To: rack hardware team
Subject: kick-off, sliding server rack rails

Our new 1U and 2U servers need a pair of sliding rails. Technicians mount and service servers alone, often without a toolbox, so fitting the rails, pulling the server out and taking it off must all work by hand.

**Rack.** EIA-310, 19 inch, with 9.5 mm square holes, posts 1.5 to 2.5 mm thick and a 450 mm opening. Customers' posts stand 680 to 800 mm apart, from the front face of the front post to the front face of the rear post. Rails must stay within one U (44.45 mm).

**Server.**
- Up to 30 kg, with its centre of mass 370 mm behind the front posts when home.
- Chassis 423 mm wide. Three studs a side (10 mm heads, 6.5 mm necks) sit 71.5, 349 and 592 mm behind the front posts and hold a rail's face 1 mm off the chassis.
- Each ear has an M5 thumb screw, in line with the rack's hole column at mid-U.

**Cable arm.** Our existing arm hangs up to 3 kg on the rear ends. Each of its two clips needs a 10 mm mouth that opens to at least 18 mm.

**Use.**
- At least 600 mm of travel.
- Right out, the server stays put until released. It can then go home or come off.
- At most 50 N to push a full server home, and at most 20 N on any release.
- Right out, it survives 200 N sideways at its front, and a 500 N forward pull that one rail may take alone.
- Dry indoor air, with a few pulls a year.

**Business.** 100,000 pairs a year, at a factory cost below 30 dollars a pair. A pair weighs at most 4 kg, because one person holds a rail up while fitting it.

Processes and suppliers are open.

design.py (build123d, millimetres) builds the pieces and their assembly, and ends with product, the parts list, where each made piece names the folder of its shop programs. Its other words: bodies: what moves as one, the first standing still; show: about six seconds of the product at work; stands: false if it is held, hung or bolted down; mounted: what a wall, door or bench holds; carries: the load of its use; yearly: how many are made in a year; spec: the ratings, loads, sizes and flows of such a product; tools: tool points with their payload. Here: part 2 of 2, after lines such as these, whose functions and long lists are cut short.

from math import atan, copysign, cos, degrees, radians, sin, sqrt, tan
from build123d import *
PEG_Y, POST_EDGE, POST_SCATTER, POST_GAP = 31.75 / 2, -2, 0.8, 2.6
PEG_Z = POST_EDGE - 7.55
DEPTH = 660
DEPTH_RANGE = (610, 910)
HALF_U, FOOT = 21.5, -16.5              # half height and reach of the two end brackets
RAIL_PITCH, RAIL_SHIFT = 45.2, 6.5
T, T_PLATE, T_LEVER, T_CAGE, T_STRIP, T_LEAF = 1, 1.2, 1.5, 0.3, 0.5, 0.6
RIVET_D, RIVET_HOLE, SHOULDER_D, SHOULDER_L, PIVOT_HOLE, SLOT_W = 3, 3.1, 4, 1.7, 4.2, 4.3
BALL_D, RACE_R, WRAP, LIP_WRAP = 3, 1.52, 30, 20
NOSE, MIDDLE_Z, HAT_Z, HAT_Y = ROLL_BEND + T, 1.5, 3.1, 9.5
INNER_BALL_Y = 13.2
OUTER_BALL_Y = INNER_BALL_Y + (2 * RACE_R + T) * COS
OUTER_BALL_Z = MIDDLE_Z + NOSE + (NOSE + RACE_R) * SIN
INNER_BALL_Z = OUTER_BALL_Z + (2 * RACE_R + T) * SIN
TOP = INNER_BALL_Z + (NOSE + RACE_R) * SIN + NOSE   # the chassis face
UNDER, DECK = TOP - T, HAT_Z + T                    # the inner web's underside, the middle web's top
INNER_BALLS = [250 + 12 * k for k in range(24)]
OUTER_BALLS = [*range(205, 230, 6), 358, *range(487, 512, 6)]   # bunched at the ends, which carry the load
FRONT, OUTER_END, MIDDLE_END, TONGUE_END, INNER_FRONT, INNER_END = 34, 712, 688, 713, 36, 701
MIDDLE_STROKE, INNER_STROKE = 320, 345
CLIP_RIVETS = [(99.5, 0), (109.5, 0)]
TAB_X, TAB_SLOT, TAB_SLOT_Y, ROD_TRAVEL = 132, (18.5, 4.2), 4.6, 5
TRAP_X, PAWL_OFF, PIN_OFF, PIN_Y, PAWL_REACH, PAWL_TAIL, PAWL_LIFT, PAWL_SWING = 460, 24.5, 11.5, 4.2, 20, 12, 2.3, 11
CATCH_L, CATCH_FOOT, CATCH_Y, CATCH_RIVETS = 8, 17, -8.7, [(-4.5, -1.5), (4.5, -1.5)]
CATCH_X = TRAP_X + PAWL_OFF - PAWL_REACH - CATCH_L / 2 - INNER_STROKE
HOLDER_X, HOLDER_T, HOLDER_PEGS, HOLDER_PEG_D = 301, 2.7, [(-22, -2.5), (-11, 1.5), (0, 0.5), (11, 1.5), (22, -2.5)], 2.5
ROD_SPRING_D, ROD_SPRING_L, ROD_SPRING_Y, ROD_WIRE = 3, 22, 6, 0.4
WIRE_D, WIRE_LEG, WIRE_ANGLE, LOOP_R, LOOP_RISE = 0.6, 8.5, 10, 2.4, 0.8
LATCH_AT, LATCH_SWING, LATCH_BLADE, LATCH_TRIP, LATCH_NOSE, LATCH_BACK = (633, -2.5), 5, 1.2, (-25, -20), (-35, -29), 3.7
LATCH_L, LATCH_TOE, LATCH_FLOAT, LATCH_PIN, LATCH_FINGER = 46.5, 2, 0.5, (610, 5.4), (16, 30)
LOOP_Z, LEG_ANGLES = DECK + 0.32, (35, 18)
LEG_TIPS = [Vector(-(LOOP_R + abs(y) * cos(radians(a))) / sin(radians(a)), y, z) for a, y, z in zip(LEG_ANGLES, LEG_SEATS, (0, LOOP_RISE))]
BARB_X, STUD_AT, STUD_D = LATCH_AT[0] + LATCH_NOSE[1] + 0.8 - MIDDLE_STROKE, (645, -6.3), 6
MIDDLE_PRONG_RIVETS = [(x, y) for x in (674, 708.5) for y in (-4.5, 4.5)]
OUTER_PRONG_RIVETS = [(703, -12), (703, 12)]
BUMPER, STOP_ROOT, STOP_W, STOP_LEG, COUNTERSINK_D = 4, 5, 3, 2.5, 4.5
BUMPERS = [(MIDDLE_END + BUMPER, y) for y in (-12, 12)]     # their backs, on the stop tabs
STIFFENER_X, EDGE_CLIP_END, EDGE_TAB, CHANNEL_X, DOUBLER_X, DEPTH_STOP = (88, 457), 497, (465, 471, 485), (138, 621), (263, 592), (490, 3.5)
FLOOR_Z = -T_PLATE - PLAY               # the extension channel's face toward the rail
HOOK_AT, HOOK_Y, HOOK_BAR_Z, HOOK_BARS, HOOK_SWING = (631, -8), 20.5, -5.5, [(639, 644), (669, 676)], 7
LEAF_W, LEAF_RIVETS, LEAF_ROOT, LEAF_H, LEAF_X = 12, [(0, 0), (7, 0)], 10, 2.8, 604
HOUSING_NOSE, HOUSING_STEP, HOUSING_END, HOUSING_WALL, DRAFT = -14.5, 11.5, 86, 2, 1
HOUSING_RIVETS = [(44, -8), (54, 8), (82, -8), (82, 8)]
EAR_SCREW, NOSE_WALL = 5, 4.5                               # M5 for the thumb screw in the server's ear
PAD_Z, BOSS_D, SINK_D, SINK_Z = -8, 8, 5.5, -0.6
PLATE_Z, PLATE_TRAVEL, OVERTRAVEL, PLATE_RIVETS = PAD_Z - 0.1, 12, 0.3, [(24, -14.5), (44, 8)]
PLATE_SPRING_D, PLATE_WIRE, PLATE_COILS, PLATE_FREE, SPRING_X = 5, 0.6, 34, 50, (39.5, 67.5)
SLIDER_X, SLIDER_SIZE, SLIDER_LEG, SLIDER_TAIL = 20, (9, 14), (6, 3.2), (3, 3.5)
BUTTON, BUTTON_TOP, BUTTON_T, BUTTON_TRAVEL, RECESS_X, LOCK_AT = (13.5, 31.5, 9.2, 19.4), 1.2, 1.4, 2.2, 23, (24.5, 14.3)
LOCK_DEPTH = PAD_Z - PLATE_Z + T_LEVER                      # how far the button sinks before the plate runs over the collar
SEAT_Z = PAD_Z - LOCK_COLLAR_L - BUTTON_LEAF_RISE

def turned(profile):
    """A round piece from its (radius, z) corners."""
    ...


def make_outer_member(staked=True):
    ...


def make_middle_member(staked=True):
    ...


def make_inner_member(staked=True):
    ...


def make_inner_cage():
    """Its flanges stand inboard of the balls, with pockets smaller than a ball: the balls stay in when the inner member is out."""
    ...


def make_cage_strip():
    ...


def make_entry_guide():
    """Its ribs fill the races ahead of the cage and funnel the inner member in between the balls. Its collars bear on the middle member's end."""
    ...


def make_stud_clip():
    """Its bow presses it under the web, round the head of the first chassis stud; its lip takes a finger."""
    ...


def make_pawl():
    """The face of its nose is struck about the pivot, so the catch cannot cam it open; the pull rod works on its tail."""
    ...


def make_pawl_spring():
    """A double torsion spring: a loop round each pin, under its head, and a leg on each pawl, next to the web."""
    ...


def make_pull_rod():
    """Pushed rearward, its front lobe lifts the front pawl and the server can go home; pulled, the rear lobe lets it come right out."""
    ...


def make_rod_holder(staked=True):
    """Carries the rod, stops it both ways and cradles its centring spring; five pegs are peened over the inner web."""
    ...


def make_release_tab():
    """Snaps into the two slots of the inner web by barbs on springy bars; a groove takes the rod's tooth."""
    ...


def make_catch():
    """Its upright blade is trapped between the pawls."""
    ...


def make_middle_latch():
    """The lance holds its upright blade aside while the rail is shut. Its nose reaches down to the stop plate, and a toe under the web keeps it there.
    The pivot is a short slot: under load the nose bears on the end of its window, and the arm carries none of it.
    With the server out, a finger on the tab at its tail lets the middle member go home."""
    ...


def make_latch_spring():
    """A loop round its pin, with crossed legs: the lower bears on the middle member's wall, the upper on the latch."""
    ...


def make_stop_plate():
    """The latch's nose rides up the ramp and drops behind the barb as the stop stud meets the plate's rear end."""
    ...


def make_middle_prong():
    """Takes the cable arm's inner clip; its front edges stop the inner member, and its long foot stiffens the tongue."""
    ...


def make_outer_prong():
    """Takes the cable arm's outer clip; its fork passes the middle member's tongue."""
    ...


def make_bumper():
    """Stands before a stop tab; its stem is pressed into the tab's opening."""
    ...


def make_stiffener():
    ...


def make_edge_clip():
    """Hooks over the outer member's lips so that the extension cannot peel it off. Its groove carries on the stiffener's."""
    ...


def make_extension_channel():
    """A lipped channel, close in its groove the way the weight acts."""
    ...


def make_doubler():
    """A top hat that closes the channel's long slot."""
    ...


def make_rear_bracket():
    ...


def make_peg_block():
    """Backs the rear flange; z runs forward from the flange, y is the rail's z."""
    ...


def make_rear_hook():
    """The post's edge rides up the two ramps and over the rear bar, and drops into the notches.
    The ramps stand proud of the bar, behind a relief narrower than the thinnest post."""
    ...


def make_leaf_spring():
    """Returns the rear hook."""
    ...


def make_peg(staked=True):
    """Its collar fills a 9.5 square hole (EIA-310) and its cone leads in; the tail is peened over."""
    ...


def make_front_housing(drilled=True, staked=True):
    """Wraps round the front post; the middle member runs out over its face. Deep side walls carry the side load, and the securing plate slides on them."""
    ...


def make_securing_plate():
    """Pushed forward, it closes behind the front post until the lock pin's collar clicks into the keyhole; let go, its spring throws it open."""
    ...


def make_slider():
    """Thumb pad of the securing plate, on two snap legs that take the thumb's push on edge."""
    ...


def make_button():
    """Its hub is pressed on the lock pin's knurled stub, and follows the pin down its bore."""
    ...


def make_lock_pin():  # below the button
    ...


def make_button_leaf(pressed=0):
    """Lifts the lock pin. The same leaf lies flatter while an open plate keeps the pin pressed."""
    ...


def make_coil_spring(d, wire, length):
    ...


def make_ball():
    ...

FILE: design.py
def rivet_tail(grip, staked=True):
    r, head_r, head_h = RIVET_D / 2, 2.25, 0.5
    return [(r, -grip), (head_r, -grip), (head_r, -grip - head_h)] if staked else [(r, -grip - head_h * (head_r / r) ** 2)]

def make_shoulder_rivet(grip, staked=True):
    return turned([(3.2, SHOULDER_L + 0.8), (3.5, SHOULDER_L + 0.5), (3.5, SHOULDER_L), (SHOULDER_D / 2, SHOULDER_L), (SHOULDER_D / 2, 0),
                   (RIVET_D / 2, 0), *rivet_tail(grip, staked)])


def make_stop_stud(staked=True):
    head = HAT_Z - T_PLATE - 0.3
    return turned([(STUD_D / 2 - 0.2, head), (STUD_D / 2, head - 0.2), (STUD_D / 2, 0), (RIVET_D / 2, 0), *rivet_tail(T, staked)])


def make_flat_rivet(grip, staked=True):
    """No stock rivet has a head thin enough to pass between the members."""
    return turned([(2, 0.5), (2.75, 0.2), (2.75, 0), (RIVET_D / 2, 0), *rivet_tail(grip, staked)])


def make_countersunk_rivet(grip, staked=True):
    return turned([(COUNTERSINK_D / 2, 0), (RIVET_D / 2, (RIVET_D - COUNTERSINK_D) / 2), *rivet_tail(grip, staked)])


def make_round_rivet(grip):
    with BuildPart() as part:
        Cylinder(1, grip, align=(Align.CENTER, Align.CENTER, Align.MAX))
        with BuildSketch(Plane.XZ):
            with BuildLine():
                Polyline((0, 1.2), (0, 0), (1.75, 0))
                RadiusArc((1.75, 0), (0, 1.2), -1.9)
            make_face()
        head = revolve(axis=Axis.Z)
        mirror(head, Plane.XY.offset(-grip / 2))
    return part.part


# Where each copy lies in its rail
LOCK_RIVETS = [(TRAP_X - PAWL_OFF, 0), (TRAP_X + PAWL_OFF, 0), (TRAP_X - PIN_OFF, PIN_Y), (TRAP_X + PIN_OFF, PIN_Y)]
HERE, FLIP, ALONG = [Location()], Rot(X=180), Rot(Y=90)
LOCK_Z, LEAF_Z = UNDER - SHOULDER_L / 2, FLOOR_Z - T_PLATE
PLACES = {
    **dict.fromkeys(["Outer member", "Middle member", "Inner member", "Inner cage", "Stiffener", "Edge clip", "Extension channel",
                     "Doubler", "Rear bracket", "Rear hook", "Front housing", "Entry guide"], HERE),
    "Cage strip": [Pos(0, side * OUTER_BALL_Y, OUTER_BALL_Z) * Rot(X=90) for side in (-1, 1)],
    "Inner ball": [Pos(x, side * INNER_BALL_Y, INNER_BALL_Z) for side in (-1, 1) for x in INNER_BALLS],
    "Outer ball": [Pos(x, side * OUTER_BALL_Y, OUTER_BALL_Z) for side in (-1, 1) for x in OUTER_BALLS],
    "Stud clip": [Pos(Z=UNDER)],
    "Pawl": [Pos(TRAP_X - PAWL_OFF, 0, LOCK_Z), Pos(TRAP_X + PAWL_OFF, 0, LOCK_Z) * Rot(Y=180)],
    "Pawl spring": [Pos(TRAP_X, PIN_Y, LOCK_Z - LOOP_RISE / 2)],
    "Pull rod": [Pos(Z=UNDER - 0.1)],
    "Rod holder": [Pos(HOLDER_X, 0, UNDER)],
    "Rod spring": [Pos(HOLDER_X - ROD_SPRING_L / 2, ROD_SPRING_Y, UNDER - ROD_SPRING_D / 2 - 0.03) * ALONG],
    "Release tab": [Pos(TAB_X, 0, UNDER)],
    "Catch": [Pos(CATCH_X, 0, DECK)],
    "Middle latch": [Pos(*LATCH_AT, DECK + 0.1)],
    "Latch spring": [Pos(*LATCH_PIN, LOOP_Z)],
    "Stop plate": [Pos(BARB_X, 0, T_PLATE)],
    "Stop stud": [Pos(*STUD_AT, HAT_Z) * FLIP],
    "Middle prong": [Pos(Z=DECK)],
    "Outer prong": [Pos(Z=T_PLATE)],
    "Bumper": [Pos(*at, T_PLATE) for at in BUMPERS],
    "Peg block": [Location(Plane((DEPTH - T_PLATE, 0, 0), x_dir=(0, -1, 0), z_dir=(-1, 0, 0)))],
    "Peg": [Pos(x, side * PEG_Y, PEG_Z) * ALONG for x in (0, DEPTH) for side in (-1, 1)],
    "Leaf spring": [Pos(LEAF_X, 0, LEAF_Z) * FLIP],
    "Securing plate": [Pos(Z=PLATE_Z)],
    "Slider": [Pos(SLIDER_X, 0, 0)],
    "Button": [Pos(Z=BUTTON_TOP)],
    "Lock pin": [Pos(*LOCK_AT, PAD_Z)],
    "Lock rivet": [Pos(*at, UNDER) * FLIP for at in LOCK_RIVETS] + [Pos(*at, DECK) for at in (LATCH_AT, LATCH_PIN)]
    + [Pos(HOOK_AT[0], side * HOOK_Y, HOOK_AT[1]) * Rot(X=side * 90) for side in (-1, 1)],
    "Guide rivet": [Pos(*DEPTH_STOP, -T_PLATE) * FLIP],
    "Plate rivet": [Pos(*at, PAD_Z) * FLIP for at in PLATE_RIVETS],
    "Clip rivet": [Pos(*at, TOP) for at in CLIP_RIVETS],
    "Middle rivet": [Pos(CATCH_X + x, y, HAT_Z) * FLIP for x, y in CATCH_RIVETS] + [Pos(*at, DECK + T_PLATE) for at in MIDDLE_PRONG_RIVETS],
    "Housing rivet": [Pos(*at, T_PLATE) for at in HOUSING_RIVETS],
    "Prong rivet": [Pos(*at, 0) * FLIP for at in OUTER_PRONG_RIVETS],
    "Rear leaf rivet": [Pos(LEAF_X + x, 0, FLOOR_Z) for x, _ in LEAF_RIVETS],
}
RAILS = [Pos(0, 0, -FOOT), Pos(RAIL_SHIFT, RAIL_PITCH, -FOOT)]
OPENED, SUNK = (0, PLATE_TRAVEL), (0, LOCK_DEPTH)
SPRING_Z = -HOUSING_WALL - 0.1 - PLATE_SPRING_D / 2


def copies(name, piece, back=(0, 0), down=(0, 0)):
    return [rail * Pos(x, 0, -z) * place * piece for rail, x, z in zip(RAILS, back, down) for place in PLACES[name]]


def plate_spring(rail):
    spring = make_coil_spring(PLATE_SPRING_D, PLATE_WIRE, SPRING_X[1] + OPENED[rail] - SPRING_X[0])
    return RAILS[rail] * Pos(SPRING_X[0], 0, SPRING_Z) * ALONG * spring


if __name__ == "__main__":
    assembly = Compound(children=[
        *copies("Outer member", make_outer_member()),  # Outer member
        *copies("Middle member", make_middle_member()),  # Middle member
        *copies("Inner member", make_inner_member()),  # Inner member
        *copies("Inner cage", make_inner_cage()),  # Inner cage
        *copies("Cage strip", make_cage_strip()),  # Cage strip
        *copies("Entry guide", make_entry_guide()),  # Entry guide
        *copies("Inner ball", make_ball()),  # Inner ball
        *copies("Outer ball", make_ball()),  # Outer ball
        *copies("Stud clip", make_stud_clip()),  # Stud clip
        *copies("Pawl", make_pawl()),  # Pawl
        *copies("Pawl spring", make_pawl_spring()),  # Pawl spring
        *copies("Pull rod", make_pull_rod()),  # Pull rod
        *copies("Rod holder", make_rod_holder()),  # Rod holder
        *copies("Rod spring", make_coil_spring(ROD_SPRING_D, ROD_WIRE, ROD_SPRING_L)),  # Rod spring
        *copies("Release tab", make_release_tab()),  # Release tab
        *copies("Catch", make_catch()),  # Catch
        *copies("Middle latch", make_middle_latch()),  # Middle latch
        *copies("Latch spring", make_latch_spring()),  # Latch spring
        *copies("Stop plate", make_stop_plate()),  # Stop plate
        *copies("Stop stud", make_stop_stud()),  # Stop stud
        *copies("Middle prong", make_middle_prong()),  # Middle prong
        *copies("Outer prong", make_outer_prong()),  # Outer prong

        *copies("Bumper", make_bumper()),  # Bumper
        *copies("Stiffener", make_stiffener()),  # Stiffener
        *copies("Edge clip", make_edge_clip()),  # Edge clip
        *copies("Extension channel", make_extension_channel()),  # Extension channel
        *copies("Doubler", make_doubler()),  # Doubler
        *copies("Rear bracket", make_rear_bracket()),  # Rear bracket
        *copies("Peg block", make_peg_block()),  # Peg block
        *copies("Rear hook", make_rear_hook()),  # Rear hook
        *copies("Leaf spring", make_leaf_spring()),  # Leaf spring
        *copies("Peg", make_peg()),  # Peg
        *copies("Front housing", make_front_housing()),  # Front housing
        *copies("Securing plate", make_securing_plate(), back=OPENED),  # Securing plate
        *copies("Slider", make_slider(), back=OPENED),  # Slider
        *copies("Button", make_button(), down=SUNK),  # Button
        *copies("Lock pin", make_lock_pin(), down=SUNK),  # Lock pin
        plate_spring(0),  # Plate spring-1
        plate_spring(1),  # Open plate spring-1
        RAILS[0] * Pos(Z=SEAT_Z) * make_button_leaf(),  # Button leaf-1
        RAILS[1] * Pos(Z=SEAT_Z) * make_button_leaf(LOCK_DEPTH),  # Pressed button leaf-1
        *copies("Lock rivet", make_shoulder_rivet(T)),  # Lock rivet
        *copies("Guide rivet", make_shoulder_rivet(2 * T_PLATE)),  # Guide rivet
        *copies("Plate rivet", make_shoulder_rivet(SINK_Z - PAD_Z)),  # Plate rivet
        *copies("Clip rivet", make_flat_rivet(T + T_LEAF)),  # Clip rivet
        *copies("Middle rivet", make_flat_rivet(T + T_PLATE)),  # Middle rivet
        *copies("Housing rivet", make_flat_rivet(T_PLATE + HOUSING_WALL)),  # Housing rivet
        *copies("Prong rivet", make_countersunk_rivet(2 * T_PLATE)),  # Prong rivet
        *copies("Rear leaf rivet", make_round_rivet(T_LEAF + T_PLATE)),  # Rear leaf rivet
    ])

HARD, STEEL, STRONG, SPRING_STRIP, RIVET_WIRE = "steel C45", "steel DC01", "structural steel S355", "stainless spring steel 301", "cold-heading steel C10C"
RATED_KG = 35
UP, DOWN, FORE, AFT, LEFT, RIGHT = (0, 0, 1), (0, 0, -1), (-1, 0, 0), (1, 0, 0), (0, -1, 0), (0, 1, 0)


def made(material, finish, *names, **words):
    return {name: {"folder": name.lower().replace(" ", "_"), "material": material, "finish": finish, **words} for name in names}


def put(names, way=None, travel=20, **words):
    return {"put": names, **({"from": way, "travel": travel} if way else {}), **words}


def rail_words(n):
    """Bodies, joints, joins and order of assembly of one rail."""
    side, spring, leaf = (("near", "Plate spring-1", "Button leaf-1"), ("far", "Open plate spring-1", "Pressed button leaf-1"))[n]

    def each(*names):
        return [f"{name}-{n * len(PLACES[name]) + k + 1}" for name in names for k in range(len(PLACES[name]))]

    def at(*point):
        return tuple(RAILS[n].position + Vector(*point))

    def joint(body, kind, on, point, axis, *limits, **words):
        return {"name": body, "type": kind, "on": on, "moves": body, "at": at(*point), "axis": axis, **({"range": limits} if limits else {}), **words}

    def stop(body, limit, *between):
        return {"joint": body, "at": limit, "between": between}

    outer, middle, inner, cage, rod, holder, tab, catch, latch, stud = each(
        "Outer member", "Middle member", "Inner member", "Inner cage", "Pull rod", "Rod holder", "Release tab", "Catch", "Middle latch", "Stop stud")
    housing, plate, slider, button, pin, extension, bracket, hook, guide = each(
        "Front housing", "Securing plate", "Slider", "Button", "Lock pin", "Extension channel", "Rear bracket", "Rear hook", "Guide rivet")
    stop_plate, doubler, pawl_spring, latch_spring, rod_spring, hook_leaf = each("Stop plate", "Doubler", "Pawl spring", "Latch spring", "Rod spring", "Leaf spring")
    pawls, pegs, pivots, rivets, strips = each("Pawl"), each("Peg"), each("Lock rivet"), each("Middle rivet"), each("Cage strip")
    inner_balls, outer_balls = each("Inner ball"), each("Outer ball")
    b_middle, b_inner, b_strips, b_cage, b_outer_ball, b_inner_ball, b_rod, b_front_pawl, b_rear_pawl, b_latch, b_depth, b_hook, b_plate, b_button = (
        f"{side} {body}" for body in ("middle", "inner", "outer cage", "inner cage", "outer ball", "inner ball", "pull rod", "front pawl", "rear pawl",
                                      "middle latch", "extension", "rear hook", "securing plate", "button"))
    bodies = {
        b_middle: [middle, catch, stud, latch_spring, *each("Middle prong", "Entry guide"), *rivets, *pivots[4:6]],
        b_inner: [inner, holder, pawl_spring, rod_spring, *each("Stud clip", "Clip rivet"), *pivots[:4]],
        b_strips: strips + outer_balls[1:], b_cage: [cage, *inner_balls[1:]],
        b_outer_ball: outer_balls[:1], b_inner_ball: inner_balls[:1],
        b_rod: [rod, tab], b_front_pawl: pawls[:1], b_rear_pawl: pawls[1:], b_latch: [latch],
        b_depth: [extension, doubler, bracket, hook_leaf, *each("Peg block", "Rear leaf rivet"), *pegs[2:]], b_hook: [hook, *pivots[6:]],
        b_plate: [plate, slider], b_button: [button, pin]}
    short, long = (depth - DEPTH for depth in DEPTH_RANGE)
    shut, opened, raised, pressed = -OVERTRAVEL - OPENED[n], PLATE_TRAVEL - OPENED[n], -SUNK[n], BUTTON_TRAVEL - SUNK[n]
    slide = [copy for body in bodies if body not in (b_depth, b_hook, b_plate, b_button) for copy in bodies[body]]
    return {
        "bodies": bodies,
        "joints": [
            joint(b_middle, "slide", "frame", (MIDDLE_END / 2, 0, OUTER_BALL_Z), FORE, 0, MIDDLE_STROKE, holds_by="hand"),
            joint(b_inner, "slide", b_middle, (INNER_END / 2, 0, INNER_BALL_Z), FORE, 0, INNER_STROKE, holds_by="hand"),
            joint(b_strips, "slide", "frame", (OUTER_BALLS[0], 0, OUTER_BALL_Z), FORE, 0, MIDDLE_STROKE / 2),
            joint(b_cage, "slide", b_middle, (INNER_BALLS[0], 0, INNER_BALL_Z), FORE, 0, INNER_STROKE / 2),
            joint(b_outer_ball, "hinge", b_strips, PLACES["Outer ball"][0].position, UP),
            joint(b_inner_ball, "hinge", b_cage, PLACES["Inner ball"][0].position, UP),
            joint(b_rod, "slide", b_inner, (HOLDER_X, ROD_SPRING_Y, LOCK_Z), AFT, -ROD_TRAVEL, ROD_TRAVEL),
            joint(b_front_pawl, "hinge", b_inner, (*LOCK_RIVETS[0], LOCK_Z), UP, 0, PAWL_SWING),
            joint(b_rear_pawl, "hinge", b_inner, (*LOCK_RIVETS[1], LOCK_Z), DOWN, 0, PAWL_SWING),
            joint(b_latch, "hinge", b_middle, (*LATCH_AT, DECK), UP, 0, LATCH_SWING),
            joint(b_depth, "slide", "frame", (*DEPTH_STOP, FLOOR_Z), AFT, short, long, holds_by="hand"),
            joint(b_hook, "hinge", b_depth, (HOOK_AT[0], 0, HOOK_AT[1]), LEFT, 0, HOOK_SWING),
            joint(b_plate, "slide", "frame", (SLIDER_X, 0, PLATE_Z), AFT, shut, opened, holds_by=[pin, plate], after={b_button: pressed}),
            joint(b_button, "slide", "frame", (*LOCK_AT, 0), DOWN, raised, pressed, **({"after": {b_plate: -OPENED[n]}} if OPENED[n] else {}))],
        "stops": [
            stop(b_middle, 0, middle, each("Bumper")[0]), stop(b_middle, MIDDLE_STROKE, stud, stop_plate),
            stop(b_inner, 0, inner, *each("Middle prong")), stop(b_inner, INNER_STROKE, pawls[1], catch),
            stop(b_rod, -ROD_TRAVEL, rod, holder), stop(b_rod, ROD_TRAVEL, rod, holder),
            stop(b_depth, short, extension, guide), stop(b_depth, long, extension, guide),
            stop(b_hook, 0, hook, bracket), stop(b_hook, HOOK_SWING, hook, bracket),
            stop(b_plate, shut, plate, each("Plate rivet")[0]), stop(b_plate, opened, plate, housing),
            stop(b_button, raised, pin, housing), stop(b_button, pressed, button, housing)],
        "couples": [{"follows": body, "drive": drive, "ratio": ratio, "between": pair, "friction": True, "planet": True} for body, drive, ratio, pair in (
            (b_strips, b_middle, 0.5, [outer_balls[0], outer]), (b_outer_ball, b_middle, degrees(1 / BALL_D), [outer_balls[0], middle]),
            (b_cage, b_inner, 0.5, [inner_balls[0], middle]), (b_inner_ball, b_inner, degrees(1 / BALL_D), [inner_balls[0], inner]))],
        "followers": [{"joint": b_front_pawl, "between": [pawls[0], rod, catch], "toward": -1}, {"joint": b_rear_pawl, "between": [pawls[1], rod], "toward": -1},
                      {"joint": b_latch, "between": [latch, inner, middle, stop_plate], "toward": 1}],
        "springs": [
            {"copy": spring, "from": ["frame", at(SPRING_X[0], 0, SPRING_Z)], "to": [b_plate, at(SPRING_X[1] + OPENED[n], 0, SPRING_Z)]},
            {"copy": rod_spring, "window": True, "from": [b_inner, at(PLACES["Rod spring"][0].position)],
             "to": [b_rod, at(PLACES["Rod spring"][0].position + Vector(ROD_SPRING_L, 0))]},
            {"copy": latch_spring, "from": [b_middle, at(PLACES["Latch spring"][0].position + LEG_TIPS[0])],
             "to": [b_latch, at(PLACES["Latch spring"][0].position + LEG_TIPS[1])]}],
        "bends": [[leaf, pin], [hook_leaf, hook], *[[pawl_spring, pawl] for pawl in pawls]],
        "joins": [
            *[[copy, outer, "weld"] for copy in each("Stop plate", "Stiffener", "Edge clip")], [doubler, extension, "weld"], [bracket, extension, "weld"],     # spot welds
            *[[copy, base, "stake"] for base, staked in (
                (inner, [holder, *each("Clip rivet"), *pivots[:4]]), (each("Stud clip")[0], each("Clip rivet")),
                (middle, [stud, *rivets, *pivots[4:6]]), (catch, rivets[:2]), (each("Middle prong")[0], rivets[2:]),
                (outer, [guide, *each("Housing rivet", "Prong rivet")]), (each("Outer prong")[0], each("Prong rivet")),
                (housing, [*pegs[:2], *each("Housing rivet", "Plate rivet")]), (leaf, [housing]),
                (bracket, pegs[2:]), (each("Peg block")[0], pegs[2:]), (hook, pivots[6:])) for copy in staked],
            *[[bumper, outer, "press"] for bumper in each("Bumper")], [pin, button, "press"], [slider, plate, "snap"],
            [*each("Entry guide"), middle, "snap"]],
        "order": [
            {"group": b_inner, "steps": [
                put([inner]), put(each("Stud clip"), DOWN), put(each("Clip rivet"), UP), put([rod], DOWN), put([rod_spring], DOWN), put([holder], DOWN),
                put(pawls, DOWN), put([pawl_spring], DOWN), put(pivots[:4], DOWN), put([tab], DOWN),
                put([cage], DOWN), put(inner_balls[:len(INNER_BALLS)], LEFT), put(inner_balls[len(INNER_BALLS):], RIGHT)]},
            {"group": b_middle, "steps": [
                put([middle]), put([stud], DOWN), put([latch], path=[(LATCH_TOE, 0, 0), (0, 0, 15)]), put([latch_spring], UP), put(pivots[4:6], UP),
                put(each("Middle prong"), UP), put(rivets[2:], UP), put([f"@{b_inner}"], FORE, INNER_END), put([catch], FORE, CATCH_X), put(rivets[:2], DOWN),
                put(each("Entry guide"), FORE, 40),
                put(strips[:1], LEFT), put(strips[1:], RIGHT), put(outer_balls[:len(OUTER_BALLS)], LEFT), put(outer_balls[len(OUTER_BALLS):], RIGHT)]},
            {"group": b_depth, "steps": [
                put([extension]), put([doubler], DOWN), put([bracket], AFT, 90), put([hook_leaf], DOWN), put(each("Rear leaf rivet"), UP),
                put(each("Peg block"), DOWN), put(pegs[2:], AFT), put([hook], path=[(3, 0, 0), (0, 0, -25)]), put(pivots[6:7], RIGHT, 12), put(pivots[7:], LEFT, 12)]},
            {"group": f"{side} housing", "steps": [put([housing]), put(pegs[:2], path=[(7, 0, 0), (0, 0, -15)])]},
            {"group": f"{side} rail", "steps": [
                put([outer]), put([stop_plate], UP), put(each("Stiffener"), DOWN), put(each("Edge clip"), AFT, 270),
                put([f"@{side} housing"], DOWN), put(each("Housing rivet"), UP), put([spring], DOWN), put([plate], DOWN), put(each("Plate rivet"), DOWN),
                put([slider], UP), put([button], UP), put([pin], DOWN), put([leaf], DOWN),
                put([f"@{b_depth}"], AFT, 600), put([guide], DOWN, aside=dict.fromkeys(bodies[b_depth] + bodies[b_hook], (long, 0, 0))),
                put([f"@{b_middle}"], AFT, OUTER_END), put(each("Bumper"), UP, aside=dict.fromkeys(slide, (-60, 0, 0))),
                put(each("Outer prong"), AFT, 40), put(each("Prong rivet"), DOWN)]},
            put([f"@{side} rail"], UP, 40)]}


NEAR, FAR = rail_words(0), rail_words(1)
product = {
    "name": "Ball-bearing server rack rails, tool-less, one pair",
    "yearly": 100000,
    "pieces": {
        **made(STRONG, "zinc steel", "Outer member", "Middle member", "Inner member", set=True),
        **made(STRONG, "zinc steel", "Pull rod", "Stop plate", "Middle prong", "Outer prong", "Stiffener", "Edge clip", "Extension channel", "Doubler",
               "Rear bracket", "Rear hook", "Securing plate"),
        **made(STEEL, "zinc steel", "Inner cage", "Cage strip", "Pawl", "Middle latch"),
        **made(HARD, "zinc steel", "Catch"),
        **made(RIVET_WIRE, "zinc steel", "Lock pin"),
        **made(RIVET_WIRE, "zinc steel", "Peg", "Stop stud", "Lock rivet", "Guide rivet", "Plate rivet", "Clip rivet", "Middle rivet", "Housing rivet", "Prong rivet", set=True),
        **made(SPRING_STRIP, "stainless steel", "Stud clip", "Leaf spring", "Button leaf", "Pressed button leaf", flexible=True),
        **made("spring steel", "steel", "Pawl spring", "Latch spring", flexible=True),
        **made("spring steel", "steel", "Rod spring", "Plate spring", "Open plate spring"),
        **made("zinc", "#868b8d zinc", "Front housing", "Rod holder", set=True),
        **made("zinc", "#868b8d zinc", "Peg block"),
        **made("acetal (POM)", "#8cc22e plastic", "Slider", "Button", "Release tab"),
        **made("acetal (POM)", "#868b8d plastic", "Entry guide"),
        **made("rubber", "black rubber", "Bumper"),
        "Inner ball": {"bought": f"BALL {BALL_D}"}, "Outer ball": {"bought": f"BALL {BALL_D}"},
        "Rear leaf rivet": {"bought": f"RIVET 2x{T_LEAF + T_PLATE:g}"}},
    "bodies": {"frame": [], **NEAR["bodies"], **FAR["bodies"]},
    **{word: NEAR[word] + FAR[word] for word in NEAR if word != "bodies"},
    "show": [
        {"move": {"far securing plate": -PLATE_TRAVEL}, "seconds": 0.5}, {"move": {"far button": -LOCK_DEPTH}, "seconds": 0.2},
        {"move": {"near middle": MIDDLE_STROKE, "far middle": MIDDLE_STROKE}, "seconds": 1.2},
        {"move": {"near inner": INNER_STROKE, "far inner": INNER_STROKE}, "seconds": 1.3},
        {"move": {"near pull rod": ROD_TRAVEL, "far pull rod": ROD_TRAVEL}, "seconds": 0.4},
        {"move": {"near inner": 0, "far inner": 0}, "seconds": 1.3}, {"move": {"near pull rod": 0, "far pull rod": 0}, "seconds": 0.2},
        {"move": {"near middle": 0, "far middle": 0}, "seconds": 1.2}],
    # In the rack the rails stand on edge, one turned over
    "carries": [{"on": [f"Inner member-{n}"], "newtons": round(RATED_KG * 9.81 / 2), "way": way} for n, way in ((1, LEFT), (2, RIGHT))],
    "stands": False,
    "mounted": ["Front housing-1", "Front housing-2"],
    "spec": {"rated_kg": RATED_KG, "mates": [["Front housing-1", "rack 19 rail"], ["Front housing-1", f"M{EAR_SCREW}"]],
             "swap": {"pull": FORE, "grip": "Inner member-1", "release": "near pull rod", "tools": False}},
}
